Subject: New gas storage water heater for houses

We supply plumbing merchants in North America and need an upright, natural-gas storage water heater for family houses. It replaces worn-out heaters in cupboards and garages, many of which have no power socket, so it must run without mains electricity. We plan 100,000 a year. Buyers compare prices first, so this is a cheap product.

It should store at least 120 L and heat a full tank by 50 K within 75 minutes. With the water 45 K above the room, the side of the tank should lose no more than 100 W. The heater must fit a space 510 mm wide, 600 mm deep and 1,750 mm high, up to its vent connection and with every fitting on. Two people carry it down stairs, so it should weigh no more than 70 kg empty. Installers strap it to the wall.

It has to meet existing pipework: cold (right) and hot (left) 3/4 NPT connections on top, 203 mm apart, a 3 in vent pipe above the centre, a 1/2 NPT gas supply and a garden hose for draining. Working pressure is 10.3 bar and test pressure 20.7 bar. ANSI Z21.10.1 applies, including its test with petrol vapour spilled on the floor. We want ten years of life on ordinary town water.

Owners must be able to clean lint from the air inlet without tools. A fitter must be able to take the burner out from the front with hand tools and the tank still full.

We are a sheet-metal and tank maker. Large drawing dies are a heavy outlay for us, so please share them where you can. Our machines also can't cut inside pipe threads to full depth.

Please send us a proposal.

---

**What the numbers ask for**

The hard load is the 20.7 bar test. In use there is 10.3 bar, hot water and about 1.2 kN of water weight. Heating 125 L by 50 K takes 125 × 4.19 × 50 = 26.2 MJ. At an assumed 75 % efficiency, a 10.3 kW burner does that in about 57 minutes. With no mains there can be no fan and no mains-powered valve: the draught must come from the hot gas, and the control must live on a pilot flame.

**Proportions of the tank**

I choose a bore of 393 mm and about 1,080 mm of water height. Less the flue, that holds 0.1163 m² × 1.08 m = 125.6 L, or 125 L with anode and dip tube in. Another 100 mm would hold 137 L, but its 3.9 kg would bring the heater to about 71 kg, over the limit of 70.

A slimmer tank of 340 mm bore needs 1.40 m of water height for 120 L. With about 0.41 m for chamber, legs and hood, it passes 1,750 mm. A tank as wide as the 510 mm limit allows needs only about 0.79 m, but its flue then loses over a quarter of its heating surface.

The flue runs up the middle, an 80 x 3 mm tube. The alternative is to let the gas rise round the outside of the tank. That fits the width, but between firings the draught would cool about 1.35 m² of tank side instead of 0.3 m² of flue. A stainless strip with eight slanted tabs hangs in the flue to slow and stir the gas.

**Holding 20.7 bar**

The shell is 2.5 mm mild steel: 2.07 × 196.5 / 2.5 = 163 MPa, against a yield of 235. At 1.6 mm it would reach 254 MPa. Two millimetres would pass in plain hoop stress, but the welds at heads and sockets add bending, so I keep the extra half millimetre. The shell alone then weighs 26 kg, far more than any other piece.

Both heads are 4 mm thick, with a 60 mm knuckle, and come from one drawing die. Both dome upward, so the lower one also gives the fire some height.

**A lining that can be inspected**

Bare steel won't last ten years, so the tank is enamelled and has a magnesium anode. Lining a closed tank through 24 mm ports would leave no way to blast or inspect it. I therefore line two open halves: shell with top head and sockets, and bottom head with flue. They slide together and are closed by two welds, both made from outside. The weld lands stay masked, and there the anode has to protect the steel.

**Keeping heat in**

Between tank and jacket there are 28 mm. Polyurethane foam fills most of the height: 2π × 0.025 × 0.87 × 45 / ln(227/199) = 47 W. Round the fire and the lower fittings, where foam would suffer, two 12 mm layers of glass fibre felt add roughly 17 W.

Fibre all the way up, 55 mm thick at the width limit, would also hold the loss. But it uses up the whole width and leaves a thin jacket unsupported. Foam bonds to the jacket and backs it, so 0.5 mm sheet is enough.

**Fittings inside 510 mm**

A control on the side would make the heater 309 + 227 = 536 mm wide, so it faces the front. The relief valve reaches about 298 mm from the axis. Square to the side it would give 526 mm, so it sits at 45 degrees. The drain is at 20 degrees, with its hose outlet pointing down and outward.

**Fire, air and petrol vapour**

An open burner under the tank would light vapour on the floor. Here a steel skirt closes the chamber. Room air enters under the pan, passes a lint screen and then a 152 mm flame arrestor in the chamber floor. The screen slides out to the front on two rails.

The burner is a stainless pan under a woven mesh. A 2.7 mm jet at 5 in of water passes about 0.28 L/s of gas (0.83 × 5.73 mm² × 58 m/s), which is 10.3 kW. The jet draws its air from the room through a 35 mm tube in the door. On that path the mesh is the flame trap, with 0.3 mm gaps, and a slotted screen lies under it. Bringing this air through the arrestor too would be safer on paper, but the jet and its gas joint would then sit inside the hot chamber. This path therefore needs its own arrestor, which isn't modelled yet.

A thermopile in the pilot flame powers the gas valves and lets them shut if the flame dies.

**Getting the burner out**

Burner, mixing tube, pilot and inner door are one unit. The skirt's opening is 190 mm wide at its inner face and the burner 180 mm, so it slides straight in and up on to a rest. Two screws hold the door. Spacers limit the squeeze on its 4 mm gasket to 1 mm. The fitter also undoes two tube nuts and the leads. The outer door lifts off four tongues of the jacket.

**Top connections**

The nipples stand 203.2 mm apart. The hood between them has a radius of 81 mm, which leaves 7 mm to each pipe. Its open ring, less the legs, is about 15,000 mm², 3.5 times the flue's bore, so room air can enter and a downdraught can spill. Its collar is 75 to 76 mm across for the 3 in pipe. Three sprung legs snap into the cover, and a turn of 2.5 degrees hooks them.

Each nipple carries a plastic liner with a rubber flap against convection. A dip tube takes cold water down to about 130 mm above the lower head.

**Making 100,000 a year**

- Cover and pan share one drawing die, as the heads do. Their bends are generous, and holes are pierced after drawing.
- Shell and skirt are punched flat, rolled and seam welded, so holes keep away from the seam. The jacket is too large for a die: it is laser cut, rolled and lock seamed.
- Brackets, baffle and rails suit progressive dies, with slots wider than the sheet is thick.
- Sockets are cold formed. Their bore is 24.3 mm, 0.5 mm over the standard's, because of the thread limit; sealant and the fittings' taper have to close them, to be leak tested at 20.7 bar.
- Drain valve, liners and trim rings are moulded with draft and even walls.

Gas control, relief valve, pilot, anode, arrestor, mesh, gas tube and foam seals are bought.

**Order of assembly**

1. Line and join the tank halves, test the tank, then weld on skirt and chamber floor.
2. Stand it in the pan, where three pegs centre it.
3. Fit dip tube, anode and nipples, then felt and foam seals.
4. Lower the jacket, screw on the cover, pour the foam and plug the hole.
5. Fit valves and control, slide in the burner and connect it.
6. Add lint screen, outer door and baffle, and test fire. The hood goes on at installation.

**Check against the brief**

- Volume 120 L: met, 125 L.
- Space: met as modelled. 455 mm wide (464 with the relief lever lifted) of 510, about 540 deep of 600, 1,490 high of 1,750. The jet's enclosure must stay within that.
- Mass 70 kg: not shown yet; by calculation about 67 kg as modelled. Steel is 60.8 kg, foam 1.7 (42.5 L at 0.04 kg/L), felt 1.5 (10.2 L at 0.15 kg/L), enamel 1.2 and all the rest 2.0. The thicker shell stays, so the weight is saved in the tank's height. That leaves 2.8 kg for the jet's new parts, but steel 5 % over its nominal thickness would add 3.0. The sheet needs a closer tolerance, and the heater must be weighed with the new parts on.
- 50 K in 75 minutes: 57 by calculation; efficiency to be tested. The 100 mm saved in height costs a twelfth of the flue's heating surface, but 26.2 MJ / (10.3 kW × 4,500 s) = 57 % would still do.
- Side loss 100 W: about 64 W, plus a little at the fittings; to be tested.
- Pressure: to be tested. The plain shell reaches 163 MPa and the heads' knuckles an estimated 185, both under yield. Local bending where the flue is welded in is estimated at 320 MPa, above first yield. Before release, a calculation beyond yield must show that this joint holds; if not, the heads must be thicker or reinforced round the flue. Then the tank has to prove itself under test. So does the plastic drain valve, hot and at 10.3 bar.
- Connections: met in size and spacing, also for the 1/2 NPT gas inlet and the garden hose, with the shallower inside threads named above.
- No mains: met, by natural draught, thermopile and piezo igniter.
- ANSI Z21.10.1, with its petrol vapour test: missed as modelled, and to be tested once the jet has its arrestor. The mixing tube's air bypasses arrestor and lint screen, so everything there rests on the mesh and the slotted screen under it. This is the main risk. Jet and tube mouth must be enclosed, outside the hot chamber, behind a flame arrestor of their own. It takes suction from the jet, so its area has to be worked out and the carbon monoxide measured with arrestor and lint screen fitted.
- Ten years: to be tested. Anode wear at the bare weld lands, fatigue of the flue welds and creep of the drain valve must first be worked out.
- Lint cleaning: met for the inlet under the pan. Lint that comes in with the jet's air can gather under the mesh, and the burner must come out to reach it. That part is missed: a lint screen that owners can pull out by hand must go in front of the jet's arrestor.
- Burner removal: met as modelled. The jet's enclosure must come out with the burner or ahead of it, with hand tools; to be checked once it is drawn.
- Price: not costed; parts and dies must be priced before release.

Two more weak spots. The thermopile's tip is estimated at 715 °C against a limit of 760 °C, which test firing must confirm. And on its three legs the full heater tips at about 9.5 degrees, so the wall strap is essential.

**Open points**

Not yet in the model that follows:

- The jet's arrestor and its lint screen. Both hold up release.

design.py (build123d, millimetres) builds the pieces and their assembly, and ends with product, the parts list, where each made piece names the folder of its shop programs. Its other words: bodies: what moves as one, the first standing still; joins: how the copies of a body hold; joints: a tree, each at 0 in the pose drawn; holds_by: the pair that keeps a setting, or hand, or load; stops: copies that meet at the end of a range; cables: drawn only; order: each copy with the way it comes from, and how far; show: about six seconds of the product at work; comes_out: pulls right out; in_place: wound, tied or threaded where it sits; limbs: a latch, tab or flap that bends as part of its piece; carries: the load of its use; yearly: how many are made in a year; spec: the ratings, loads, sizes and flows of such a product; turn: leaves its place by turning. Part 1 of 2:

FILE: design.py
"""Natural-draft gas storage water heater, 125 L, 35,000 Btu/h. Angles run from the front toward the right."""
from math import asin, cos, degrees, radians, sin, sqrt, tan

from build123d import *


UP = (Align.CENTER, Align.CENTER, Align.MIN)
DOWN = (Align.CENTER, Align.CENTER, Align.MAX)
CUT = Mode.SUBTRACT

# Threads and screws
NPT_D, NPT_PITCH, NPT_GRIP, NPT_CHAMFER = 26.67, 1.814, 14, 1.4  # 3/4 NPT, cut with its taper and drawn without
NPT_TAPER, NPT_TIP, NPT_DEPTH = 1 / 16, 24.58, 0.8 * NPT_PITCH  # the tip is its pitch diameter at the small end
HOSE_D, HOSE_PITCH = 27, 2.209  # 3/4 garden hose thread
JET_THREAD, JET_PITCH, JET_TIP, JET_GRIP = 10.29, 0.941, 9.23, 6  # 1/8 NPT, likewise drawn without its taper
SCREW_D, SCREW_PITCH, SCREW_L, PILOT_HOLE, CLEAR_HOLE = 4.2, 1.41, 9.5, 3.2, 4.8  # No. 8 sheet-metal screw
THIN_HOLE = 2.8  # in the jacket, where the screw draws its own collar; that is left out

# Casing
JACKET_R, JACKET_T, NECK_R, NECK_RUN = 227.5, 0.5, 225.1, 6
PAN_Z, COVER_Z, RIM_R, RIM_H, RIM_T, RIM_BEND = 52, 1400, 226.2, 22, 0.8, 3.2
JACKET_Z0, JACKET_Z1 = PAN_Z + RIM_BEND, COVER_Z - RIM_BEND
RIM_SCREW = 13  # from the flat of pan and cover
PAN_SCREWS = (-55, 46, 175)  # the rear one
COVER_SCREWS = (-25, 42, 155, 222)  # the rear two
OPENING_ANGLE, OPENING_Z0, OPENING_Z1, OPENING_CORNER = 35.7, 74, 183, 3  # behind the outer door, whose flanges have 2 of play a side
NOTCH_W, NOTCH_CORNER, NOTCH_ANGLE = 16, 7, 37  # lets a driver reach the inner door's screws
TONGUE_Z, TONGUE_H, TONGUE_L = (91, 159), 7, 8  # the outer door hangs on these
LEG_ANGLES, LEG_R = (-60, 60, 180), 214  # it tips at 9.5 degrees, so the installer straps it
LEG_W, LEG_DEPTH, LEG_T, LEG_SPLAY, LEG_BEND, LEG_CORNER = 54, 36, 1.5, 10, 5, 10
LEG_RIB_W, LEG_RIB_H, LEG_RIB_DEPTH, LEG_RIB_Z, LEG_RIB_BEND = 28, 35, 3, 25, 3.5
LEG_HOLES = [(-11, 26), (11, 26)]
INLET_W, INLET_CORNER = 130, 6  # air inlet under the pan
RAIL_X, RAIL_LAP, RAIL_W, RAIL_T, RAIL_DROP, RAIL_Y0, RAIL_Y1, RAIL_HOLE = 76, 8, 16, 0.8, 1, -120, 80, 4  # the lint screen slides in two of these
LINT_W, LINT_T, LINT_Z, LINT_SLOT, LINT_GRID = 2 * RAIL_X - 1.6, 0.5, PAN_Z - RAIL_DROP, (58, 1.5), (64, 5, 2, 25)
LINT_EAR, GRIP_W, GRIP_Y, GRIP_H, GRIP_BEND = (10, 15), 50, -180, 5, 1  # its stops, and the tongue that it is pulled by
PEG_ANGLES, PEG_W, PEG_L, PEG_SLOT = (-90, 35, 150), 12, 4, (13, 3)  # they centre and clock the tank in the pan
FILL_AT, FILL_D = (0, 175), 25  # the foam is poured through the cover

# Tank
WELD_PLAY = 0.3  # on the diameter, where one piece is welded in another
TANK_R, SHELL_T, SHELL_Z0, SHELL_Z1 = 199, 2.5, 194, 1275  # 100 more would pass 70 kg
BORE_R = TANK_R - SHELL_T
HEAD_R, HEAD_T, CROWN_R, KNUCKLE_R, HEAD_FLANGE = BORE_R - WELD_PLAY / 2, 4, 340, 60, 26  # 185 MPa in the knuckle at the test's 20.7 bar
HEAD_RISE = CROWN_R - sqrt((CROWN_R - KNUCKLE_R) ** 2 - (HEAD_R - KNUCKLE_R) ** 2)
BOTTOM_HEAD_Z, TOP_HEAD_Z = 198, 1282  # where the knuckle starts
FLUE_D, FLUE_T, FLUE_Z0, FLUE_Z1 = 80, 3, 284, 1408
SPUD_D, SPUD_L, SPUD_BORE, SPUD_THREAD, SPUD_EDGE = 35, 24, 24.3, 19, 0.5  # a 0.9 in anode passes; the bore is 0.5 over the standard's
INLET_SPUD_L, SPUD_FLOOR, SPUD_THROAT = 29, 3, 20  # the cold port alone has a ledge, for the dip tube
SPUD_HOLE, SPUD_R, SPUD_Z = SPUD_D + WELD_PLAY, 220, 1374  # the mouths of side and top spuds
PORT_R = 101.6
HOT, COLD, ANODE = (-PORT_R, 0), (PORT_R, 0), (0, PORT_R)
RELIEF, DRAIN, CONTROL = (45, 1221), (20, 233), (0, 316)  # angle, height
BAFFLE_W, BAFFLE_L, BAFFLE_T, BAFFLE_HEAD = 72, 1050, 1, (88, 12)
TAB_W, TAB_L, TAB_ANGLE, TAB_GAP, TAB_BEND, TAB_PITCH, TAB_COUNT = 40, 34, 50, 3, 1.5, 118, 8
TAB_RELIEF, K_FACTOR = 2, 0.43
DIP_D, DIP_WALL, DIP_L, DIP_VENT = 19, 1.5, 940, (3, 100)
DIP_COLLAR_D, DIP_COLLAR_H, DIP_SOCKET, LEDGE_Z = 23.4, 3, 2, SPUD_Z - INLET_SPUD_L + SPUD_FLOOR
MAT_T, BLANKET_ANGLE, COLLAR_D, HOT_ZONE_D = 12, 141, 270, 140
COLLAR_Z, COLLAR_HOLES = COVER_Z - RIM_T - 2 * MAT_T, [((0, 0), FLUE_D), (HOT, 26), (COLD, 26), (ANODE, 32)]
PAD_ANGLE, PAD_WINDOWS = 180 - BLANKET_ANGLE, [(5.5, z - 19, z + 19, angle) for angle, z in (DRAIN, CONTROL)]  # half angle, heights, middle
TIE_D, TIE_Z = 1, (198, 350)
DAM_Z, DAM_H, DAM_LEAD, SEAL_R, PORT_SEAL_D = 365, 40, (9, 15), JACKET_R - JACKET_T + 0.3, 80  # soft foam of 40, drawn as the jacket squeezes it to 28

# Water nipples and draft hood
PIPE_D, NIPPLE_BORE, NIPPLE_L, NIPPLE_THREAD, NIPPLE_END = 26.9, 20.9, 95, 19, 22  # 3/4 in pipe
NIPPLE_Z = SPUD_Z - NPT_GRIP
LINER_LIP, LINER_D, LINER_BORE, LINER_BARB = (22.5, 3), NIPPLE_BORE - 0.2, 18, 0.5
LINER_L = NIPPLE_L + 2.5  # ends 3.5 turns short of the dip tube's collar
TRAP_D, TRAP_T, FLAP_D, FLAP_T, FLAP_GAP, FLAP_HINGE = 19.6, 1.6, 14, 0.8, 1, 5
TRAP_Z = NIPPLE_Z + NIPPLE_L + 0.5
HOOD_T, HOOD_R, HOOD_Z, HOOD_SLOPE, HOOD_HOLE = 0.6, 81, 33, 28, 69
HOOD_STEPS, HOOD_BENDS = [(0, 90), (37.5, 90), (38, 79), (49.5, 69)], [2.5, 7, 8, 22]  # collar for 3 in vent pipe
HOOD_WAIST = 52
HOOD_LEG_ANGLES, HOOD_LEG_R = (-20, 100, 220), 79  # the rear one
STRUT_W, STRUT_T, STRUT_TAB, STRUT_BEND, STRUT_TOE, STRUT_RIB = 14, 1, 14, 3, 7, (2.5, 1.2)
TOE_LINE, TOE_BENDS = [(0.3, -6.4), (-1.3, -3), (0, -1.4)], [2.2, 1.2]  # a knee that snaps 0.7 under the cover
TOE_NOTCH = (3.5, RIM_T + 0.2)  # a short turn of the hood then hooks it over the slot's end

# Chamber and burner
SKIRT_T, SKIRT_Z0, SKIRT_Z1 = 1.5, PAN_Z + RIM_T, 185
SKIRT_R = BORE_R + SKIRT_T
HATCH_ANGLE, HATCH_Z0, HATCH_Z1, HATCH_CORNER = 29, 90, 168, 4
FLOOR_R, FLOOR_Z, FLOOR_H, FLOOR_T, FLOOR_BEND = HEAD_R, 82, 18, 1, 4
ARRESTOR_D, ARRESTOR_H = 152, 22
GASKET_T, SPACER_D, SPACER_L = 4, 8, 3  # the door's screws squeeze the gasket by a quarter, and clamp on the spacers
RUBBER_GRIP = 0.3  # how far the door's plugs press on what they seal
HATCH_DOOR_R, HATCH_DOOR_T, HATCH_DOOR_ANGLE, HATCH_LAP = SKIRT_R + SPACER_L, 1.2, 37, 8
HATCH_DOOR_W, HATCH_LIP, HATCH_BEND = 244, 7, 3
HATCH_FACE = HATCH_DOOR_R + HATCH_DOOR_T
HATCH_SCREW_ANGLE, HATCH_SCREW_Z = 33.5, 114
SIGHT, SIGHT_HOLE, GLASS_D, GLASS_T, GLASS_LAP = (-24, 148), 24, 20, 2, 1.5
SENSOR, SENSOR_HOLE = (13, 150), 8
BURNER_Z, BURNER_W, BURNER_L, BURNER_H, BURNER_T = 120, 144, 210, 48, 0.6
BURNER_CORNER, BURNER_BEND, BURNER_RIM, SCREEN_LAP = 22, 3, 18, 9
BURNER_TOP = BURNER_Z + BURNER_H / 2
PORT_SLOT, PORT_GRID = (36, 0.8), (41, 8, 3, 22)
MESH_T, MESH_GAP, MESH_RISE, MESH_CROWN = 0.5, 0.3, 11, 900  # its gaps are a third of petrol vapour's safe gap; the crown lets it grow
MIXER_D, MIXER_T, MIXER_Y0, MIXER_Y1, BELL_FLARE, BELL_BEND = 35, 1, -210, -60, 2.8, 6  # the jet draws all the air that its gas needs
BRACKET_T, BRACKET_BEND, BRACKET_W, YOKE_W, YOKE_Y = 1.5, 1.5, 22, 26, -228
YOKE_TOP, YOKE_FOOT = 18, (9, 13)  # half its flat; the angles between which a foot lies on the door
HOLDER_D, HOLDER_HEX, HOLDER_Y, CLIP_D, CLIP_T = 15, 19, YOKE_Y + 11, 12, 1.3  # the main tube's end, and its DIN 6799 clip
YOKE_HOLE = HOLDER_D + 0.3
JET_D, ORIFICE_HEX, ORIFICE_H, ORIFICE_L, ORIFICE_BORE = 2.7, 12, 4, 9, (5, 9)  # 10 kW at 5 in of water
ORIFICE_RELIEF, ORIFICE_EDGE, ORIFICE_Y = 2, 1, HOLDER_Y + ORIFICE_L - JET_GRIP
REST_W, REST_Y, REST_RAMP = 40, (82, 100, 106, 124), (20, 8)  # the burner's far end slides up on to it
PILOT_X, PILOT_Y, PILOT_Z, SHELF_Z, SHELF_L, SHELF_DROP = -40, -162, 156, 139, 74, 24  # only the hood and the thermopile's tip reach over the mesh, at its fixed edge
PILOT_SCREW_Y, PILOT_FOOT = PILOT_Y - 8, 3  # the screw goes in from below, clear of the gas nut
BLOCK_W, BLOCK_H, LEAD_HOLES = 26, 16, {-8: 2.2, 6.5: 1.3, 9.5: 1.3}  # place and size; they grip the igniter and thermopile leads

# Gas control and tubes
CONTROL_R, CONTROL_W, CONTROL_H, CONTROL_FACE, CONTROL_STEP, CLIP_PITCH = 234, 118, 115, 61, 5, 56  # it can go 3.5 turns deeper before it meets the jacket
LOW_FACE = CONTROL_FACE - CONTROL_STEP
KNOB_AT, KNOB_D, KNOB_PUSH, KNOB_TURN = (-34.5, -13), 25, 3, 120
BUTTON_AT, BUTTON_W, BUTTON_PUSH, PLUG_AT, LIGHT_AT = (-34.5, -49), 10, 5, (33, -47), (33, 1)
TUBE_Y, OUTLET_Z, NUT_GRIP, MAIN_X, SMALL_X = -254, 252, 6, 17, -8
MAIN_D, MAIN_NUT, SMALL_D, SMALL_WALL, SMALL_BEND, SMALL_NUT = 10, (19, 15.9), 6, 0.8, 20, (11.2, 11.1)  # the nuts are 5/8-18 and 7/16-24
SEAT_L = 3  # how far the pilot tube stands beyond each ferrule
PILOT_ROUTE = [(PILOT_X, PILOT_Y + NUT_GRIP + SEAT_L, PILOT_Z), (PILOT_X, -234, PILOT_Z), (SMALL_X, TUBE_Y, 180), (SMALL_X, TUBE_Y, OUTLET_Z + NUT_GRIP + SEAT_L)]

# Outer door
DOOR_Z, DOOR_H, DOOR_T, DOOR_R, DOOR_EAR_X, DOOR_EAR_H, DOOR_SIDE_X = 65, 120, 0.6, JACKET_R + 0.2, 136, 12, 129.8
BOW_R, BOW_Y, BOW_X, HUMP_R, HUMP_Y, BEAD_Z, BEAD_R, BEAD_H = 165, -91, 119, 26, -254, 16, 5, 1.2
HOOK_TIP_Y, HOOK_CATCH_Y, HOOK_FRONT_Y, HOOK_LIFT = -176, -185.2, -189.6, TONGUE_H + 1.5
HOOK_LEAD = 2  # the slots' mouths flare

# Trim rings, relief valve and drain valve
RELIEF_RING, DRAIN_RING, RING_T = (94, 40), (77, 31), 1.5  # outside and hole
RING_DEPTH, BARB_W, BARB_H = 4.5, 16, 0.6
LEVER_PIN = 74
DRAIN_R, DRAIN_TILT, SHANK_L, SHANK_THREAD, SHANK_BORE = 243, 40, 37, 18, 19.5
BARREL_D, BARREL_L, SPOUT_Z, SPOUT_L, SPOUT_THREAD, SPOUT_BORE = 25, 37, 11, 31, 10, 19
CHAMBER_D, SEAT_Z, SEAT_D, SEAT_UNDER = 17.6, 3, 10, -1
CAP_D, CAP_H, CAP_TOP, CAP_BOSS = 32, 13, 3, 13  # the boss holds all the thread that fits above the O-ring
STEM_D, STEM_PITCH, STEM_TOP, STEM_LIFT, STEM_SLOT = 12, 1.75, 41.5, 4.5, (2, 5)
WASHER_D, WASHER_HOLE, WASHER_T, WASHER_Z = 15, 4, 3, SEAT_Z - 0.5  # squeezed by 0.5 on the seat
PISTON_Z = BARREL_L + CAP_TOP - CAP_BOSS - STEM_LIFT
ORING_Z, GROOVE_D, GROOVE_W, NECK_D = PISTON_Z - 3.2, 14.4, 2.7, 10
DRAFT = tan(radians(0.6))


def radial(angle, z, r):
    """A place on the side of the heater: its z points outward, its y up."""
    return Rot(0, 0, angle) * Pos(0, -r, z) * Rot(90, 0, 0)


def spot(angle, r):
    return r * sin(radians(angle)), -r * cos(radians(angle))


def turned(points):
    """A solid of revolution about z, from its (radius, z) corners."""
    with BuildPart() as p:
        with BuildSketch(Plane.XZ):
            Polygon(*points, align=None)
        revolve()
    return p.part


def sheet(points, t, bends):
    """The section of a bent sheet: one face follows the points, the metal lies to their right."""
    with BuildSketch() as s:
        with BuildLine():
            FilletPolyline(*points, radius=bends)
            offset(amount=t, side=Side.RIGHT)
        make_face()
    return s.sketch


def sector(r0, r1, z0, z1, angle, corner=0):
    """Part of an upright ring, as far as angle to each side of the front."""
    with BuildPart() as p:
        with BuildSketch(Plane.XZ.rotated((0, 0, -90 - angle))):
            with Locations((r0, z0)):
                Rectangle(r1 - r0, z1 - z0, align=Align.MIN)
        revolve(revolution_arc=2 * angle)
        if corner:
            fillet([e for e in p.edges().filter_by(GeomType.LINE) if abs(e.tangent_at().Z) < 0.1], corner)
    return p.part


def tube(d, wall, z0, z1):
    with BuildPart() as p:
        with BuildSketch(Plane.XY.offset(z0)):
            Circle(d / 2)
            Circle(d / 2 - wall, mode=CUT)
        extrude(amount=z1 - z0)
    return p.part


def cup(r, h, t, bend):
    """A drawn cup, its flat on z = 0 and its mouth up."""
    with BuildPart() as p:
        Cylinder(r, h, align=UP)
        fillet(p.edges().sort_by(Axis.Z)[0], bend)
        offset(amount=-t, openings=p.faces().sort_by(Axis.Z)[-1])
    return p.part


def hexagon(flats, z0, z1):
    with BuildPart() as p:
        with BuildSketch(Plane.XY.offset(z0)):
            RegularPolygon(flats / 2, 6, major_radius=False)
        extrude(amount=z1 - z0)
    return p.part


def pierce(d, *places):
    """Punches for holes through one wall."""
    with BuildPart() as p:
        with Locations(*places):
            Cylinder(d / 2, 12)
    return list(p.solids())


# ---- Casing

PAN_SCREW_AT = [radial(a, PAN_Z + RIM_SCREW, RIM_R) for a in PAN_SCREWS]
COVER_SCREW_AT = [radial(a, COVER_Z - RIM_SCREW, RIM_R) for a in COVER_SCREWS]
LEG_AT = [Rot(0, 0, a) * Pos(0, -LEG_R, 0) for a in LEG_ANGLES]
LEG_SCREW_AT = [at * Pos(x, y, PAN_Z + RIM_T) for at in LEG_AT for x, y in LEG_HOLES]
PEG_AT = [Rot(0, 0, a) * Pos(0, SKIRT_T / 2 - SKIRT_R, SKIRT_Z0) for a in PEG_ANGLES]
HATCH_SCREW_AT = [radial(a, HATCH_SCREW_Z, HATCH_FACE) for a in (-HATCH_SCREW_ANGLE, HATCH_SCREW_ANGLE)]
STRUT_AT = [Rot(0, 0, a) * Pos(0, -HOOD_LEG_R, COVER_Z) for a in HOOD_LEG_ANGLES]
STRUT_SLOT = (STRUT_TOE + 1, STRUT_T + 1.5)
STRUT_SLOT_AT = [at * Pos(TOE_NOTCH[0], STRUT_SLOT[1] / 2 - 0.2, 0) for at in STRUT_AT]
JACKET_HOLES = [(RELIEF, RELIEF_RING[1] + 2 * RING_T + 0.2), (DRAIN, DRAIN_RING[1] + 2 * RING_T + 0.2), (CONTROL, 32)]
COVER_HOLES = [((0, 0), FLUE_D + 8), (HOT, 36), (COLD, 36), (ANODE, 40), (FILL_AT, FILL_D)]  # wide for a welded tank; the flue collars close them


def make_jacket(neck_r=NECK_R):
    low, high = PAN_Z + RIM_H + 1, COVER_Z - RIM_H - 1
    outside = [(neck_r, JACKET_Z0), (neck_r, low), (JACKET_R, low + NECK_RUN), (JACKET_R, high - NECK_RUN), (neck_r, high), (neck_r, JACKET_Z1)]
    with BuildPart() as opening:
        add(sector(210, 240, OPENING_Z0, OPENING_Z1, OPENING_ANGLE, OPENING_CORNER))
        for side in (-1, 1):
            with BuildSketch(radial(side * NOTCH_ANGLE, HATCH_SCREW_Z, JACKET_R)):
                with Locations((-side * NOTCH_W / 2, 0)):
                    RectangleRounded(2 * NOTCH_W, NOTCH_W, NOTCH_CORNER)
            extrude(amount=6, both=True)
            with Locations(*[radial(side * OPENING_ANGLE, z + TONGUE_H / 2, JACKET_R) for z in TONGUE_Z]):
                Box(2 * TONGUE_L, TONGUE_H, 50, mode=CUT)
    with BuildPart() as p:  # the lock seam at the back is drawn flush
        add(turned(outside + [(r - JACKET_T, z) for r, z in reversed(outside)]))
        add(opening.part, mode=CUT)
        for port, d in JACKET_HOLES:
            add(pierce(d, radial(*port, JACKET_R)), mode=CUT)
        add(pierce(THIN_HOLE, *PAN_SCREW_AT, *COVER_SCREW_AT), mode=CUT)
    return p.part


def make_base_pan():
    with BuildPart() as p:
        add(Pos(0, 0, PAN_Z) * cup(RIM_R, RIM_H, RIM_T, RIM_BEND))
        with BuildSketch(Plane.XY.offset(PAN_Z)):
            RectangleRounded(INLET_W, INLET_W, INLET_CORNER)
        extrude(amount=RIM_T, mode=CUT)
        with Locations(*PEG_AT):
            Box(*PEG_SLOT, 4, mode=CUT)
        add(pierce(CLEAR_HOLE, *PAN_SCREW_AT, *LEG_SCREW_AT), mode=CUT)
    return p.part


def make_top_cover():
    with BuildPart() as p:
        add(Pos(0, 0, COVER_Z) * Rot(180, 0, 0) * cup(RIM_R, RIM_H, RIM_T, RIM_BEND))
        for at, d in COVER_HOLES:
            add(pierce(d, Pos(*at, COVER_Z)), mode=CUT)
        with Locations(*STRUT_SLOT_AT):
            Box(*STRUT_SLOT, 4, mode=CUT)
        add(pierce(CLEAR_HOLE, *COVER_SCREW_AT), mode=CUT)
    return p.part


def leg_plug(inset, depth, z0):
    """The room within a leg's outer face (inset 0) or inner face (inset LEG_T); the web lies on y = 0."""
    half = LEG_W / 2 - inset / cos(radians(LEG_SPLAY))
    near, far = (half + y * tan(radians(LEG_SPLAY)) for y in (inset, depth))
    grow = inset * tan(radians(22.5))
    with BuildPart() as p:
        with BuildSketch(Plane.XY.offset(z0)):
            Polygon((-near, inset), (near, inset), (far, depth), (-far, depth), align=None)
        extrude(amount=PAN_Z - inset - z0)
        fillet(p.faces().sort_by(Axis.Z)[-1].edges().sort_by(Axis.Y)[1:3], LEG_CORNER - inset)
        web = p.faces().sort_by(Axis.Y)[0]
        fillet(web.edges().sort_by(Axis.Z)[1:], LEG_BEND - inset)
        with BuildSketch(Plane.XZ.offset(-inset)):  # sunk rib
            with Locations((0, LEG_RIB_Z)):
                RectangleRounded(LEG_RIB_W + 2 * grow, LEG_RIB_H + 2 * grow, 7 + grow)
        extrude(amount=-LEG_RIB_DEPTH, taper=45, mode=CUT)
        fillet(p.faces().filter_by(Plane.XZ).sort_by(Axis.Y)[1].edges(), LEG_RIB_BEND + inset)
        fillet(p.faces().filter_by(Plane.XZ).sort_by(Axis.Y)[0].inner_wires()[0].edges(), LEG_RIB_BEND - inset)
    return p.part


def make_leg():
    with BuildPart() as p:
        add(leg_plug(0, LEG_DEPTH, 0))
        add(leg_plug(LEG_T, LEG_DEPTH, 0), mode=CUT)
        add(pierce(PILOT_HOLE, *[Pos(x, y, PAN_Z) for x, y in LEG_HOLES]), mode=CUT)
    return p.part


RAIL_LINE = [(RAIL_X - RAIL_LAP, LINT_Z), (RAIL_X, LINT_Z), (RAIL_X + RAIL_DROP / tan(radians(30)), PAN_Z), (RAIL_X + RAIL_W, PAN_Z)]
RAIL_BENDS = [RAIL_T, 2 * RAIL_T]

def make_screen_rail():
    with BuildPart() as p:
        with BuildSketch(Plane.XZ):
            add(sheet(RAIL_LINE, RAIL_T, RAIL_BENDS))
        extrude(amount=(RAIL_Y1 - RAIL_Y0) / 2, both=True)
        add(pierce(RAIL_HOLE, Pos(RAIL_LINE[2][0] + RAIL_W / 2, 0, PAN_Z)), mode=CUT)
    return p.part


def lint_outline(front):
    """The screen's corners, with its tongue reaching to y = front."""
    x, ear, tongue, step = LINT_W / 2, LINT_W / 2 + LINT_EAR[0], GRIP_W / 2, RAIL_Y0 - LINT_EAR[1]
    half = [(tongue, front), (tongue, step), (ear, step), (ear, RAIL_Y0), (x, RAIL_Y0), (x, RAIL_Y1 - 8), (x - 4, RAIL_Y1)]
    return half + [(-x, y) for x, y in reversed(half)]

def make_lint_screen():
    """Pulled out to the front by its lip, for cleaning."""
    with BuildPart() as p:
        with BuildSketch():
            Polygon(*lint_outline(GRIP_Y + 5), align=None)
            with GridLocations(*LINT_GRID):
                SlotOverall(*LINT_SLOT, mode=CUT)
        extrude(amount=LINT_T)
        with BuildSketch(Plane.YZ):
            add(sheet([(GRIP_Y, LINT_T - GRIP_H), (GRIP_Y, LINT_T), (GRIP_Y + 5, LINT_T)], LINT_T, GRIP_BEND + LINT_T))
        extrude(amount=GRIP_W / 2, both=True)
    return p.part


def door_plug(grow, over=0):
    """The room behind the outer door's inner face (grow 0) or outer face (grow DOOR_T)."""
    back, ear = HOOK_TIP_Y + over, DOOR_EAR_H + over + grow
    with BuildSketch() as plan:
        with Locations((0, BOW_Y)):
            Circle(BOW_R + grow)
        Rectangle(2 * (BOW_X + grow), 600, mode=Mode.INTERSECT)
        Circle(DOOR_R + grow)
        with Locations((0, HUMP_Y)):
            Circle(HUMP_R + grow)
        with Locations((0, back)):
            Rectangle(200, 150, align=(Align.MIN, Align.MAX), mode=Mode.INTERSECT)
        for corner, radius in zip(plan.vertices().sort_by(Axis.Y)[1:4], (4 - grow, 4 + grow, 4 - grow)):  # beside the hump, and both bends of the step
            fillet(plan.vertices().sort_by_distance(corner)[0], radius)
    with BuildPart() as p:
        extrude(Pos(0, 0, DOOR_Z - over) * plan.sketch, DOOR_H + 2 * over, dir=(0, 0, 1))
        with Locations((DOOR_SIDE_X + grow, -200, DOOR_Z + DOOR_H / 2)):  # between the ears, a flange turns in
            Box(50, 100, DOOR_H + 2 * (over - ear), align=(Align.MIN, Align.CENTER, Align.CENTER), mode=CUT)
        fillet(p.edges().sort_by_distance((DOOR_SIDE_X + grow, HOOK_FRONT_Y, DOOR_Z + DOOR_H / 2))[0], 1.5 + grow)
        with Locations((0, HUMP_Y, DOOR_Z + BEAD_Z), (0, HUMP_Y, DOOR_Z + DOOR_H - BEAD_Z)):
            Torus(HUMP_R + BEAD_H - BEAD_R, BEAD_R + grow, rotation=(0, 0, 90))
        split(bisect_by=Plane.YZ)
        mirror(about=Plane.YZ)
    return p.part


def hook_slot(z):
    """The (y, z) corners of the slot in the door's flange that drops over the tongue at z."""
    low, top, tip = z - HOOK_LIFT - 0.5, z + TONGUE_H + 0.05, HOOK_TIP_Y + 2
    mouth = low + TONGUE_H + 1
    return [(HOOK_FRONT_Y, low), (HOOK_CATCH_Y + 3, low), (tip, low - HOOK_LEAD), (tip, mouth + HOOK_LEAD), (HOOK_CATCH_Y + 3, mouth), (HOOK_CATCH_Y, mouth), (HOOK_CATCH_Y, top), (HOOK_FRONT_Y, top)]


def make_outer_door():
    with BuildPart() as p:
        add(door_plug(DOOR_T))
        add(door_plug(0), mode=CUT)
        with BuildSketch(Plane.XZ):  # a face between four ears, relieved where the flanges start
            with Locations((0, DOOR_Z + DOOR_H / 2)):
                Rectangle(2 * (DOOR_SIDE_X + DOOR_T), DOOR_H - 2 * DOOR_EAR_H - 4)
                Rectangle(2 * (DOOR_SIDE_X - 2), DOOR_H)
                with GridLocations(0, DOOR_H - DOOR_EAR_H, 1, 2):
                    RectangleRounded(2 * DOOR_EAR_X, DOOR_EAR_H, 3)
        extrude(amount=300, mode=Mode.INTERSECT)
        with BuildSketch(Plane.YZ):
            for z in TONGUE_Z:
                Polygon(*hook_slot(z), align=None)
        extrude(amount=DOOR_EAR_X, both=True, mode=CUT)
    return p.part


def make_trim_ring(outside, hole):
    """Lies on the jacket, whose face touches z = 0; two barbs on its collar snap behind the sheet."""
    r, behind = hole / 2 + RING_T, -JACKET_T - 0.3
    with BuildPart() as barbs:
        add(turned([(0, behind), (r, behind), (r + BARB_H, behind - 0.1), (r - 0.3, -RING_DEPTH), (0, -RING_DEPTH)]))
        Box(BARB_W, outside, 20, mode=Mode.INTERSECT)
    with BuildPart() as p:
        Cylinder(outside / 2, 20)
        add(Pos(0, 0, -JACKET_R) * Rot(90, 0, 0) * tube(2 * (JACKET_R + RING_T), RING_T, -outside, outside), mode=Mode.INTERSECT)
        fillet(p.faces().sort_by(Axis.Z)[-1].edges(), RING_T - 0.5)
        add(turned([(0, 0.2), (r, 0.2), (r - 0.3, -RING_DEPTH), (0, -RING_DEPTH)]))
        add(barbs.part)
        add(turned([(0, -RING_DEPTH), (hole / 2 - 0.2, -RING_DEPTH), (hole / 2, RING_T), (0, RING_T)]), mode=CUT)
    return p.part


# ---- Draft hood

def hood_line(r):
    """The hood's outer face from its axis out to radius r, above the cover."""
    return HOOD_STEPS + [(x, HOOD_Z + (HOOD_R - x) * tan(radians(HOOD_SLOPE))) for x in (HOOD_WAIST, r)]


def hood_shell(r):
    with BuildPart() as p:
        with BuildSketch(Plane.XZ):
            add(sheet(hood_line(r), HOOD_T, HOOD_BENDS))
        revolve()
    return p.part


def make_draft_hood():
    with BuildPart() as p:
        add(hood_shell(HOOD_R + 2))
        Cylinder(HOOD_R, 200, mode=Mode.INTERSECT)
        Cylinder(HOOD_HOLE / 2, 200, mode=CUT)
    return p.part


def strut_shell(width, over=0):
    """A hood leg's form: upright on y = 0 with a rib, a sprung toe, and a tab that lies under the hood."""
    slope, (rib_r, rib_h) = radians(HOOD_SLOPE), STRUT_RIB
    top = HOOD_Z + (HOOD_R - HOOD_LEG_R) * tan(slope) - HOOD_T / cos(slope) - 0.15
    tip, knee, root = (Vector(corner) for corner in TOE_LINE)
    line = [tip + (tip - knee).normalized() * over, knee, root, (0, top), ((STRUT_TAB + over) * cos(slope), top + (STRUT_TAB + over) * sin(slope))]
    with BuildPart() as p:
        with BuildSketch(Plane.YZ):
            add(sheet(line, STRUT_T, [*TOE_BENDS, STRUT_BEND]))
        extrude(amount=width / 2, both=True)
        for grow, y, mode in ((STRUT_T, STRUT_T, Mode.ADD), (0, STRUT_T, CUT)):
            with BuildPart(mode=mode):
                with BuildSketch(Plane.XZ.offset(rib_h - rib_r - STRUT_T)):
                    with Locations((0, top / 2)):
                        SlotCenterToCenter(top - 12, 2 * (rib_r + grow), rotation=90)
                    split(bisect_by=Plane.YZ)
                revolve(axis=Axis((0, rib_r + STRUT_T - rib_h, 0), (0, 0, 1)))
                split(bisect_by=Plane.XZ.offset(-y))
    return p.part


def make_hood_leg():
    with BuildPart() as p:
        add(strut_shell(STRUT_W))
        with Locations([(side * (STRUT_W + STRUT_TOE) / 2, 0, 0.05) for side in (-1, 1)]):  # shoulders
            Box(STRUT_W, 10, 10, align=DOWN, mode=CUT)
        with Locations((-STRUT_TOE / 2, 0, 0.05)):
            Box(2 * TOE_NOTCH[0], 10, TOE_NOTCH[1] + 0.05, align=DOWN, mode=CUT)
    return p.part


# ---- Tank

def dome(inset, flange=HEAD_FLANGE):
    """The room under a head's outer face (inset 0) or inner face (inset HEAD_T); the knuckle starts on z = 0."""
    with BuildPart() as p:
        with BuildSketch(Plane.XZ) as s:
            with Locations((0, HEAD_RISE - CROWN_R)):
                Circle(CROWN_R - inset)
            with Locations((0, -flange)):
                Rectangle(HEAD_R - inset, CROWN_R, align=Align.MIN, mode=Mode.INTERSECT)
            fillet(s.vertices().group_by(Axis.X)[-1].sort_by(Axis.Y)[-1], KNUCKLE_R - inset)
        revolve()
    return p.part


def make_head(ports=()):
    with BuildPart() as p:
        add(dome(0))
        add(dome(HEAD_T), mode=CUT)
        Hole((FLUE_D + WELD_PLAY) / 2)
        for at in ports:
            with Locations(at):
                Cylinder(SPUD_HOLE / 2, 2 * HEAD_RISE, align=UP, mode=CUT)
    return p.part


def make_top_head():
    return make_head((HOT, COLD, ANODE))


def make_bottom_head():
    return make_head()


def make_tank_shell():
    with BuildPart() as p:
        add(tube(2 * TANK_R, SHELL_T, SHELL_Z0, SHELL_Z1))
        add(pierce(SPUD_HOLE, *[radial(*port, TANK_R) for port in (RELIEF, DRAIN, CONTROL)]), mode=CUT)
    return p.part


def make_flue_tube():
    return tube(FLUE_D, FLUE_T, FLUE_Z0, FLUE_Z1)


def make_spud(length=SPUD_L, throat=SPUD_BORE):
    """Its mouth lies on z = 0."""
    with BuildPart() as p:
        Cylinder(SPUD_D / 2, length, align=DOWN)
        chamfer(p.edges().filter_by(GeomType.CIRCLE), SPUD_EDGE)
        Cylinder(throat / 2, length, align=DOWN, mode=CUT)
        Cylinder(SPUD_BORE / 2, length - SPUD_FLOOR, align=DOWN, mode=CUT)
        Cylinder(NPT_D / 2, SPUD_THREAD, align=DOWN, mode=CUT)
    return p.part


def make_inlet_spud():
    return make_spud(INLET_SPUD_L, SPUD_THROAT)


TAB_ROOTS = [-(k + 1) * TAB_PITCH for k in range(TAB_COUNT)]


def make_baffle():
    """Hangs by its shoulders on z = 0; its tabs are bent to front and back in turn."""
    turn, lead = radians(TAB_ANGLE), (TAB_BEND + BAFFLE_T) * tan(radians(TAB_ANGLE / 2))
    straight = TAB_L - turn * (TAB_BEND + K_FACTOR * BAFFLE_T) + lead
    line = [(-BAFFLE_T / 2, -TAB_RELIEF), (-BAFFLE_T / 2, lead), (straight * sin(turn) - BAFFLE_T / 2, lead + straight * cos(turn))]
    tab = extrude(Plane.YZ * sheet(line, BAFFLE_T, TAB_BEND + BAFFLE_T), TAB_W / 2, both=True)
    with BuildPart() as p:
        with BuildSketch(Plane.XZ):
            Rectangle(BAFFLE_W, BAFFLE_L, align=(Align.CENTER, Align.MAX))
            Rectangle(*BAFFLE_HEAD, align=(Align.CENTER, Align.MIN))
            with Locations([(0, z - TAB_RELIEF) for z in TAB_ROOTS]):
                Rectangle(TAB_W + 2 * TAB_GAP, TAB_L + TAB_GAP + TAB_RELIEF, align=(Align.CENTER, Align.MIN), mode=CUT)
        extrude(amount=BAFFLE_T / 2, both=True)
        add([Pos(0, 0, z) * Rot(0, 0, 180 * k) * tab for k, z in enumerate(TAB_ROOTS)])
    return p.part


def make_dip_tube():
    """Its top lies on z = 0; the small hole breaks a siphon."""
    with BuildPart() as p:
        add(tube(DIP_D, DIP_WALL, -DIP_L, 0))
        add(pierce(DIP_VENT[0], radial(90, -DIP_VENT[1], DIP_D / 2)), mode=CUT)
    return p.part


def make_dip_tube_collar():
    r, socket, bore = DIP_COLLAR_D / 2, DIP_D / 2, DIP_D / 2 - DIP_WALL
    return turned([(socket, 0), (r, 0), (r - 0.1, DIP_COLLAR_H), (bore - 0.1, DIP_COLLAR_H), (bore, DIP_SOCKET), (socket, DIP_SOCKET)])


def make_nipple():
    half = [(NIPPLE_BORE / 2, 0), (NPT_D / 2 - NPT_CHAMFER, 0), (NPT_D / 2, NPT_CHAMFER), (NPT_D / 2, NIPPLE_END), (PIPE_D / 2, NIPPLE_END + 0.5)]
    return turned(half + [(r, NIPPLE_L - z) for r, z in reversed(half)])


def liner_core():
    bore, seat = LINER_BORE / 2, TRAP_D / 2
    return turned([(0, -LINER_L), (bore - LINER_L * DRAFT, -LINER_L), (bore, 0.5), (seat, 0.5), (seat, 0.5 + TRAP_T), (seat - 0.4, 0.9 + TRAP_T), (seat, LINER_LIP[1]), (0, LINER_LIP[1])])


def make_nipple_liner():
    """Its lip lies on z = 0 and holds the heat trap behind a bead; its barb snaps under the nipple."""
    r, lip_r, lip_h, under = LINER_D / 2, LINER_LIP[0] / 2, LINER_LIP[1], -NIPPLE_L - 0.2
    with BuildPart() as p:
        add(turned([(0, -LINER_L), (r - 0.4, -LINER_L), (r + LINER_BARB, under - 0.3), (r + LINER_BARB, under), (r, under), (r, 0), (lip_r, 0), (lip_r - 0.1, lip_h), (0, lip_h)]))
        fillet(p.edges().sort_by(Axis.Z)[-1], 1)
        add(liner_core(), mode=CUT)
    return p.part


def make_heat_trap():
    with BuildPart() as p:
        add(tube(TRAP_D, (TRAP_D - FLAP_D) / 2 - FLAP_GAP, 0, TRAP_T))
        with BuildSketch():
            Circle(FLAP_D / 2)
            Rectangle(FLAP_D / 2 + FLAP_GAP + 2, FLAP_HINGE, align=(Align.MIN, Align.CENTER))
            Circle(FLAP_D / 2 + FLAP_GAP + 0.8, mode=Mode.INTERSECT)
        extrude(amount=-FLAP_T)
    return p.part


def make_foam():
    """Fills the room between tank, jacket and cover, up to dam ring, port seal and flue collars, which all stay in."""
    with BuildPart() as p:
        inner, neck, high, low = JACKET_R - JACKET_T, NECK_R - JACKET_T, COVER_Z - RIM_H - 1, DAM_Z + DAM_H
        add(turned([(TANK_R, low), (inner, low), (inner, high - NECK_RUN), (neck, high), (neck, JACKET_Z1), (neck - 2.4, COVER_Z - RIM_T),
                    (COLLAR_D / 2, COVER_Z - RIM_T), (COLLAR_D / 2, COLLAR_Z), (HOT_ZONE_D / 2, COLLAR_Z), (HOT_ZONE_D / 2, SHELL_Z1), (TANK_R, SHELL_Z1)]))
        add(Pos(0, 0, TOP_HEAD_Z) * dome(0), mode=CUT)
        with Locations([(*at, TOP_HEAD_Z) for at in (HOT, COLD, ANODE)]):
            Cylinder(SPUD_D / 2, COVER_Z - TOP_HEAD_Z, align=UP, mode=CUT)
        with Locations(radial(*RELIEF, BORE_R - 10)):
            Cylinder(PORT_SEAL_D / 2, 50, align=UP, mode=CUT)
    return p.part


def make_blanket(layer):
    """Wraps the skirt and the tank's foot from one side of the door to the other."""
    r = TANK_R + layer * MAT_T
    return sector(r, r + MAT_T, SKIRT_Z0, DAM_Z, BLANKET_ANGLE)


def make_pad(layer):
    """Closes the blanket above the door; drain and control pass through it, below the foam."""
    r = TANK_R + layer * MAT_T
    with BuildPart() as p:
        add(sector(r, r + MAT_T, OPENING_Z1, DAM_Z, PAD_ANGLE))
        for angle, z0, z1, middle in PAD_WINDOWS:
            add(Rot(0, 0, middle) * sector(r - 1, r + MAT_T + 1, z0, z1, angle), mode=CUT)
    return p.part


def make_flue_collar():
    """Keeps the foam from the flue, and from the cover's holes round nipples and anode."""
    with BuildPart() as p:
        with BuildSketch():
            Circle(COLLAR_D / 2)
            for at, d in COLLAR_HOLES:
                with Locations(at):
                    Circle(d / 2, mode=CUT)
        extrude(amount=MAT_T)
    return p.part


# ---- Chamber and burner

def make_skirt():
    with BuildPart() as p:
        add(tube(2 * SKIRT_R, SKIRT_T, SKIRT_Z0, SKIRT_Z1))
        add([Rot(0, 0, a) * sector(BORE_R, SKIRT_R, SKIRT_Z0 - PEG_L, SKIRT_Z0, degrees(PEG_W / 2 / SKIRT_R)) for a in PEG_ANGLES])
        add(sector(BORE_R - 10, SKIRT_R + 10, HATCH_Z0, HATCH_Z1, HATCH_ANGLE, HATCH_CORNER), mode=CUT)
        add(pierce(PILOT_HOLE, *HATCH_SCREW_AT), mode=CUT)
    return p.part


def make_chamber_floor():
    with BuildPart() as p:
        add(Rot(180, 0, 0) * cup(FLOOR_R, FLOOR_H, FLOOR_T, FLOOR_BEND))
        Hole((ARRESTOR_D + WELD_PLAY) / 2)
    return p.part


BLOCK_ANGLE = degrees(asin(PILOT_X / HATCH_FACE))
BLOCK_AT = Pos(PILOT_X, -sqrt(HATCH_FACE ** 2 - PILOT_X ** 2), PILOT_Z) * Rot(90, 0, 0)
DOOR_HOLES = [((0, BURNER_Z), MIXER_D + WELD_PLAY), (SIGHT, SIGHT_HOLE), (SENSOR, SENSOR_HOLE), *[((side * HATCH_SCREW_ANGLE, HATCH_SCREW_Z), CLEAR_HOLE) for side in (-1, 1)]]
GASKET_HOLES = [((0, BURNER_Z), MIXER_D + 1), *[(port, d + 4) for port, d in DOOR_HOLES[1:]]]
GASKET_SLOT = (BLOCK_W + 5, BLOCK_H + 5)


def hatch_shell(lip):
    """The inner door's form, untrimmed: a curved channel whose lips point outward."""
    r, low, high = HATCH_DOOR_R, HATCH_Z0 - HATCH_LAP - HATCH_BEND, HATCH_Z1 + HATCH_LAP + HATCH_BEND
    with BuildPart() as p:
        with BuildSketch(Plane.XZ):
            add(sheet([(r + lip, low), (r, low), (r, high), (r + lip, high)], HATCH_DOOR_T, HATCH_BEND))
        revolve(revolution_arc=90)
    return Rot(0, 0, -135) * p.part


def make_inner_door():
    with BuildPart() as p:
        add(hatch_shell(HATCH_LIP))
        Box(HATCH_DOOR_W, 500, 500, mode=Mode.INTERSECT)
        for port, d in DOOR_HOLES:
            add(pierce(d, radial(*port, HATCH_FACE)), mode=CUT)
        with BuildSketch(BLOCK_AT):
            SlotOverall(BLOCK_W, BLOCK_H)
        extrude(amount=10, both=True, mode=CUT)
    return p.part


def make_door_gasket():
    """Lines the whole door, and so shields it and its rubber plugs from the flame."""
    with BuildPart() as p:
        add(sector(HATCH_DOOR_R - GASKET_T, HATCH_DOOR_R, HATCH_Z0 - HATCH_LAP, HATCH_Z1 + HATCH_LAP, HATCH_DOOR_ANGLE, HATCH_CORNER))
        for port, d in GASKET_HOLES:
            add(pierce(d, radial(*port, HATCH_DOOR_R)), mode=CUT)
        with BuildSketch(radial(BLOCK_ANGLE, PILOT_Z, HATCH_DOOR_R)):
            SlotOverall(*GASKET_SLOT)
        extrude(amount=10, both=True, mode=CUT)
    return p.part

def block_pins():
    with BuildPart() as p:
        Cylinder(SMALL_D / 2 - RUBBER_GRIP, 60)
        for x, d in LEAD_HOLES.items():
            with Locations((x, 0)):
                Cylinder(d / 2, 60)
    return p.part


def make_feed_through(half=Keep.TOP):
    """Half of a plug that lies at the slant of the door; the two close round pilot tube and leads, which pass along z."""
    with BuildPart() as p:
        for z, high, lip in ((-0.5, 3, 2.5), (-HATCH_DOOR_T - 0.2, HATCH_DOOR_T, RUBBER_GRIP), (-HATCH_DOOR_T - 2.2, 2, 1.3)):
            with BuildSketch(Plane(Rot(0, BLOCK_ANGLE, 0)).offset(z)):
                SlotOverall(BLOCK_W + 2 * lip, BLOCK_H + 2 * lip)
            extrude(amount=high)
        add(block_pins(), mode=CUT)
        split(bisect_by=Plane.XZ, keep=half)
    return p.part


def make_feed_through_top():
    return make_feed_through(Keep.BOTTOM)

def make_sight_grommet():
    """Its outer lip lies on z = 0; the glass sits in the groove of its bore."""
    r, glass, view, back = SIGHT_HOLE / 2 + RUBBER_GRIP, GLASS_D / 2 - 0.1, GLASS_D / 2 - GLASS_LAP, -HATCH_DOOR_T
    return turned([(view, 2), (r + 2, 2), (r + 2, -0.2), (r, -0.2), (r, back - 0.2), (r + 1, back - 0.2), (r, back - 2.5), (view, back - 2.5),
                   (view, -GLASS_T), (glass, -GLASS_T), (glass, 0), (view, 0)])


def burner_plug(inset, rim):
    """The room over the burner pan's outer face (inset 0) or inner face (inset BURNER_T), and over its rim."""
    top = BURNER_TOP - BURNER_T + inset
    with BuildPart() as p:
        with BuildSketch(Plane.XY.offset(BURNER_TOP - BURNER_H + inset)):
            RectangleRounded(BURNER_W - 2 * inset, BURNER_L - 2 * inset, BURNER_CORNER - inset)
        extrude(amount=BURNER_H - BURNER_T)
        fillet(p.edges().group_by(Axis.Z)[0], BURNER_BEND + BURNER_T - inset)
        with BuildSketch(Plane.XY.offset(top)):
            RectangleRounded(BURNER_W + 2 * rim, BURNER_L + 2 * rim, BURNER_CORNER + rim)
        extrude(amount=BURNER_TOP + 10 - top)
        fillet(p.faces().filter_by(Plane.XY).sort_by(Axis.Z)[1].inner_wires()[0].edges(), BURNER_BEND + inset)
    return p.part


def make_burner_pan():
    with BuildPart() as p:
        add(burner_plug(0, BURNER_RIM))
        add(burner_plug(BURNER_T, BURNER_RIM), mode=CUT)
        add(pierce(MIXER_D + WELD_PLAY, radial(0, BURNER_Z, BURNER_L / 2)), mode=CUT)
    return p.part


def make_burner_screen():
    """Spreads the mixture under the mesh, and stays cool as a second flame trap."""
    with BuildPart() as p:
        with BuildSketch():
            RectangleRounded(BURNER_W + 2 * SCREEN_LAP, BURNER_L + 2 * SCREEN_LAP, BURNER_CORNER + SCREEN_LAP)
            with GridLocations(*PORT_GRID):
                SlotOverall(*PORT_SLOT, mode=CUT)
        extrude(amount=BURNER_T)
    return p.part


def make_mixing_tube():
    """Its bell mouth lies toward +z."""
    bore, length = MIXER_D / 2 - MIXER_T, MIXER_Y1 - MIXER_Y0
    with BuildPart() as p:
        with BuildSketch(Plane.XZ):
            add(sheet([(bore, 0), (bore, length - BELL_FLARE), (bore + BELL_FLARE, length)], MIXER_T, BELL_BEND))
        revolve()
    return p.part


REST_Z, REST_FOOT = BURNER_TOP - BURNER_H, FLOOR_Z + BRACKET_T
REST_LINE = [(REST_Y[0] - REST_RAMP[0], REST_Z - REST_RAMP[1]), *zip(REST_Y, (REST_Z, REST_Z, REST_FOOT, REST_FOOT))]
REST_BENDS = [BRACKET_BEND + BRACKET_T, BRACKET_BEND + BRACKET_T, BRACKET_BEND]


def make_burner_rest():
    with BuildPart() as p:
        with BuildSketch(Plane.YZ):
            add(sheet(REST_LINE, BRACKET_T, REST_BENDS))
        extrude(amount=REST_W / 2, both=True)
        add(pierce(CLEAR_HOLE, Pos(0, (REST_Y[2] + REST_Y[3]) / 2, FLOOR_Z)), mode=CUT)
    return p.part


YOKE_HALF = [spot(a, HATCH_FACE + 0.1) for a in reversed(YOKE_FOOT)] + [(YOKE_TOP, YOKE_Y)]
YOKE_LINE = [(-x, y) for x, y in YOKE_HALF] + YOKE_HALF[::-1]
YOKE_BENDS = [BRACKET_BEND + BRACKET_T, BRACKET_BEND, BRACKET_BEND, BRACKET_BEND + BRACKET_T]


def make_orifice_bracket():
    with BuildPart() as p:
        add(sheet(YOKE_LINE, BRACKET_T, YOKE_BENDS))
        extrude(amount=YOKE_W / 2, both=True)
        add(pierce(YOKE_HOLE, radial(0, 0, -YOKE_Y)), mode=CUT)
    return p.part


SHELF_LINE = [(-BURNER_L / 2 - SHELF_L, SHELF_Z), (-BURNER_L / 2, SHELF_Z), (-BURNER_L / 2, SHELF_Z - SHELF_DROP)]


def make_pilot_bracket():
    with BuildPart() as p:
        with BuildSketch(Plane.YZ):
            add(sheet(SHELF_LINE, BRACKET_T, BRACKET_BEND + BRACKET_T))
        extrude(amount=BRACKET_W / 2, both=True)
        add(pierce(CLEAR_HOLE, Pos(0, PILOT_SCREW_Y, SHELF_Z)), mode=CUT)
    return p.part


def make_orifice():
    """Its hexagon stands on z = 0, the thread points down; it seals on its taper, with sealant, and clamps nothing."""
    r, root = JET_THREAD / 2, JET_THREAD / 2 - ORIFICE_EDGE
    with BuildPart() as p:
        add(hexagon(ORIFICE_HEX, 0, ORIFICE_H))
        add(turned([(0, 0), (root, 0), (root, -ORIFICE_RELIEF), (r, -ORIFICE_RELIEF), (r, ORIFICE_EDGE - ORIFICE_L), (root, -ORIFICE_L), (0, -ORIFICE_L)]))
        Cylinder(JET_D / 2, 40, mode=CUT)
        bore, depth = ORIFICE_BORE[0] / 2, ORIFICE_BORE[1] - ORIFICE_L
        add(turned([(0, -ORIFICE_L), (bore, -ORIFICE_L), (bore, depth), (0, depth + 0.6 * bore)]), mode=CUT)
    return p.part


def make_pilot_tube():
    with BuildPart() as p:
        with BuildLine() as route:
            FilletPolyline(*PILOT_ROUTE, radius=SMALL_BEND)
        with BuildSketch(Plane(PILOT_ROUTE[0], z_dir=(0, -1, 0))):
            Circle(SMALL_D / 2)
            Circle(SMALL_D / 2 - SMALL_WALL, mode=CUT)
        sweep(path=route.line)
    return p.part


# ---- Drain valve: its stem runs along z, its spout along x; its threads are cut after moulding

SHANK_AT = Rot(0, 180 + DRAIN_TILT, 0)
SPOUT_AT = Pos(0, 0, SPOUT_Z) * Rot(0, 90, 0)


def capsule(r, *end):
    """Round at the origin, and up z to the given (radius, z) corners."""
    with BuildPart() as p:
        with BuildSketch(Plane.XZ):
            with BuildLine():
                CenterArc((0, 0), r, -90, 90)
                Polyline((r, 0), *end, (0, end[-1][1]), (0, -r))
            make_face()
        revolve()
    return p.part


def shank_core(over=0):
    """The inlet waterway, up to the seat's underside."""
    r = SHANK_BORE / 2
    with BuildPart() as p:
        add(SHANK_AT * capsule(r - 0.4, (r + over * 0.4 / SHANK_L, SHANK_L + over)))
        split(bisect_by=Plane.XY.offset(SEAT_UNDER), keep=Keep.BOTTOM)
    return p.part


def drain_ways(over=1):
    """The chamber with its seat, and the spout's waterway."""
    r, floor, mouth = CHAMBER_D / 2, SEAT_Z - 0.8, SPOUT_BORE / 2
    chamber = turned([(0, SEAT_UNDER), (SEAT_D / 2 - 0.1, SEAT_UNDER), (SEAT_D / 2, SEAT_Z), (SEAT_D / 2 + 1.5, SEAT_Z), (SEAT_D / 2 + 2, floor), (r - 0.3, floor), (r, ORING_Z - 2),
                      (r, ORING_Z + STEM_LIFT + 2), (r + 0.4, BARREL_L), (r + 0.4, BARREL_L + over), (0, BARREL_L + over)])
    spout = turned([(0, 0), (5.7, 0), (6, SPOUT_L - 15), (mouth - 0.2, SPOUT_L - 9), (mouth, SPOUT_L), (mouth, SPOUT_L + over), (0, SPOUT_L + over)])
    return [chamber, SPOUT_AT * spout]


def make_drain_body():
    """Shank, barrel and spout are one moulding."""
    hose, pipe = HOSE_D / 2, NPT_D / 2
    with BuildPart() as p:
        Cylinder(BARREL_D / 2, BARREL_L, align=UP)
        add(SHANK_AT * capsule(pipe, (pipe, SHANK_L - NPT_CHAMFER), (pipe - NPT_CHAMFER, SHANK_L)))
        add(SPOUT_AT * turned([(0, 0), (9.5, 0), (9.5, SPOUT_L - 16), (hose, SPOUT_L - SPOUT_THREAD), (hose, SPOUT_L - 1.5), (hose - 1.5, SPOUT_L), (0, SPOUT_L)]))
        add([*drain_ways(), shank_core()], mode=CUT)
    return p.part


def make_drain_cap(hole=STEM_D, draft=0):
    """Lies on the barrel's end at z = 0; its four ribs drive it for the spin weld."""
    r, skirt, boss, low = CAP_D / 2, BARREL_D / 2 + 0.05, CHAMBER_D / 2 - 0.1, CAP_TOP - CAP_H
    with BuildPart() as p:
        add(turned([(hole / 2 - draft, CAP_TOP), (r - 0.3, CAP_TOP), (r, low), (skirt + 0.15, low), (skirt, 0), (boss, 0), (boss - 0.15, CAP_TOP - CAP_BOSS), (hole / 2, CAP_TOP - CAP_BOSS)]))
        fillet(p.edges().group_by(Axis.Z)[-1].sort_by(SortBy.RADIUS)[-1], 1.5)
        with BuildSketch(Plane.XY.offset(low)):
            with PolarLocations(r - 0.3, 4):
                Rectangle(3.4, 2)
        extrude(amount=CAP_H - 2, taper=1.5)
    return p.part


def stem_core(over=0):
    """The stem's hollow and its screwdriver slot."""
    top = STEM_TOP + over
    with BuildPart() as p:
        add(turned([(0, WASHER_Z + WASHER_T + 2.5), (2.1, WASHER_Z + WASHER_T + 2.5), (2.5, STEM_TOP), (2.5, top + 1), (0, top + 1)]))
        with Locations((0, 0, STEM_TOP - STEM_SLOT[1])):
            Box(STEM_SLOT[0], STEM_D + 2, STEM_SLOT[1] + over + 1, align=UP)
    return p.part


def make_drain_stem():
    r, piston, disc, stud, back = STEM_D / 2, CHAMBER_D / 2 - 0.2, WASHER_D / 2, WASHER_HOLE / 2, WASHER_Z + WASHER_T
    neck, groove, low, high = NECK_D / 2, GROOVE_D / 2, ORING_Z - GROOVE_W / 2, ORING_Z + GROOVE_W / 2
    with BuildPart() as p:
        add(turned([(0, WASHER_Z - 2), (stud - 0.3, WASHER_Z - 2), (stud + 0.7, WASHER_Z - 0.5), (stud + 0.7, WASHER_Z), (stud, WASHER_Z), (stud, back),  # the washer's stud
                    (disc, back), (disc, back + 2), (neck, back + 2.5), (neck, low - 2.2),
                    (piston, low - 1.7), (piston, low), (groove, low), (groove, high), (piston, high), (piston, PISTON_Z),
                    (r - 1.2, PISTON_Z), (r - 1.2, PISTON_Z + 3), (r, PISTON_Z + 4), (r, STEM_TOP - 1), (r - 1, STEM_TOP), (0, STEM_TOP)]))  # relief and thread
        add(stem_core(), mode=CUT)
    return p.part


def make_drain_washer():
    return tube(WASHER_D, (WASHER_D - WASHER_HOLE) / 2, 0, WASHER_T)


# ---- Bought parts, outsides only

def make_screw():
    with BuildPart() as p:
        add(turned([(0, 1), (4.3, 1), (4.3, 0), (SCREW_D / 2, 0), (SCREW_D / 2, 3 - SCREW_L), (0.4, -SCREW_L), (0, -SCREW_L)]))
        add(hexagon(6.35, 1, 3.8))
    return p.part


def make_dam_ring():
    """Stuck round the tank and standing on the blankets; its slope leads the jacket on."""
    return turned([(TANK_R, 0), (SEAL_R, 0), (SEAL_R, DAM_H - DAM_LEAD[1]), (SEAL_R - DAM_LEAD[0], DAM_H), (TANK_R, DAM_H)])
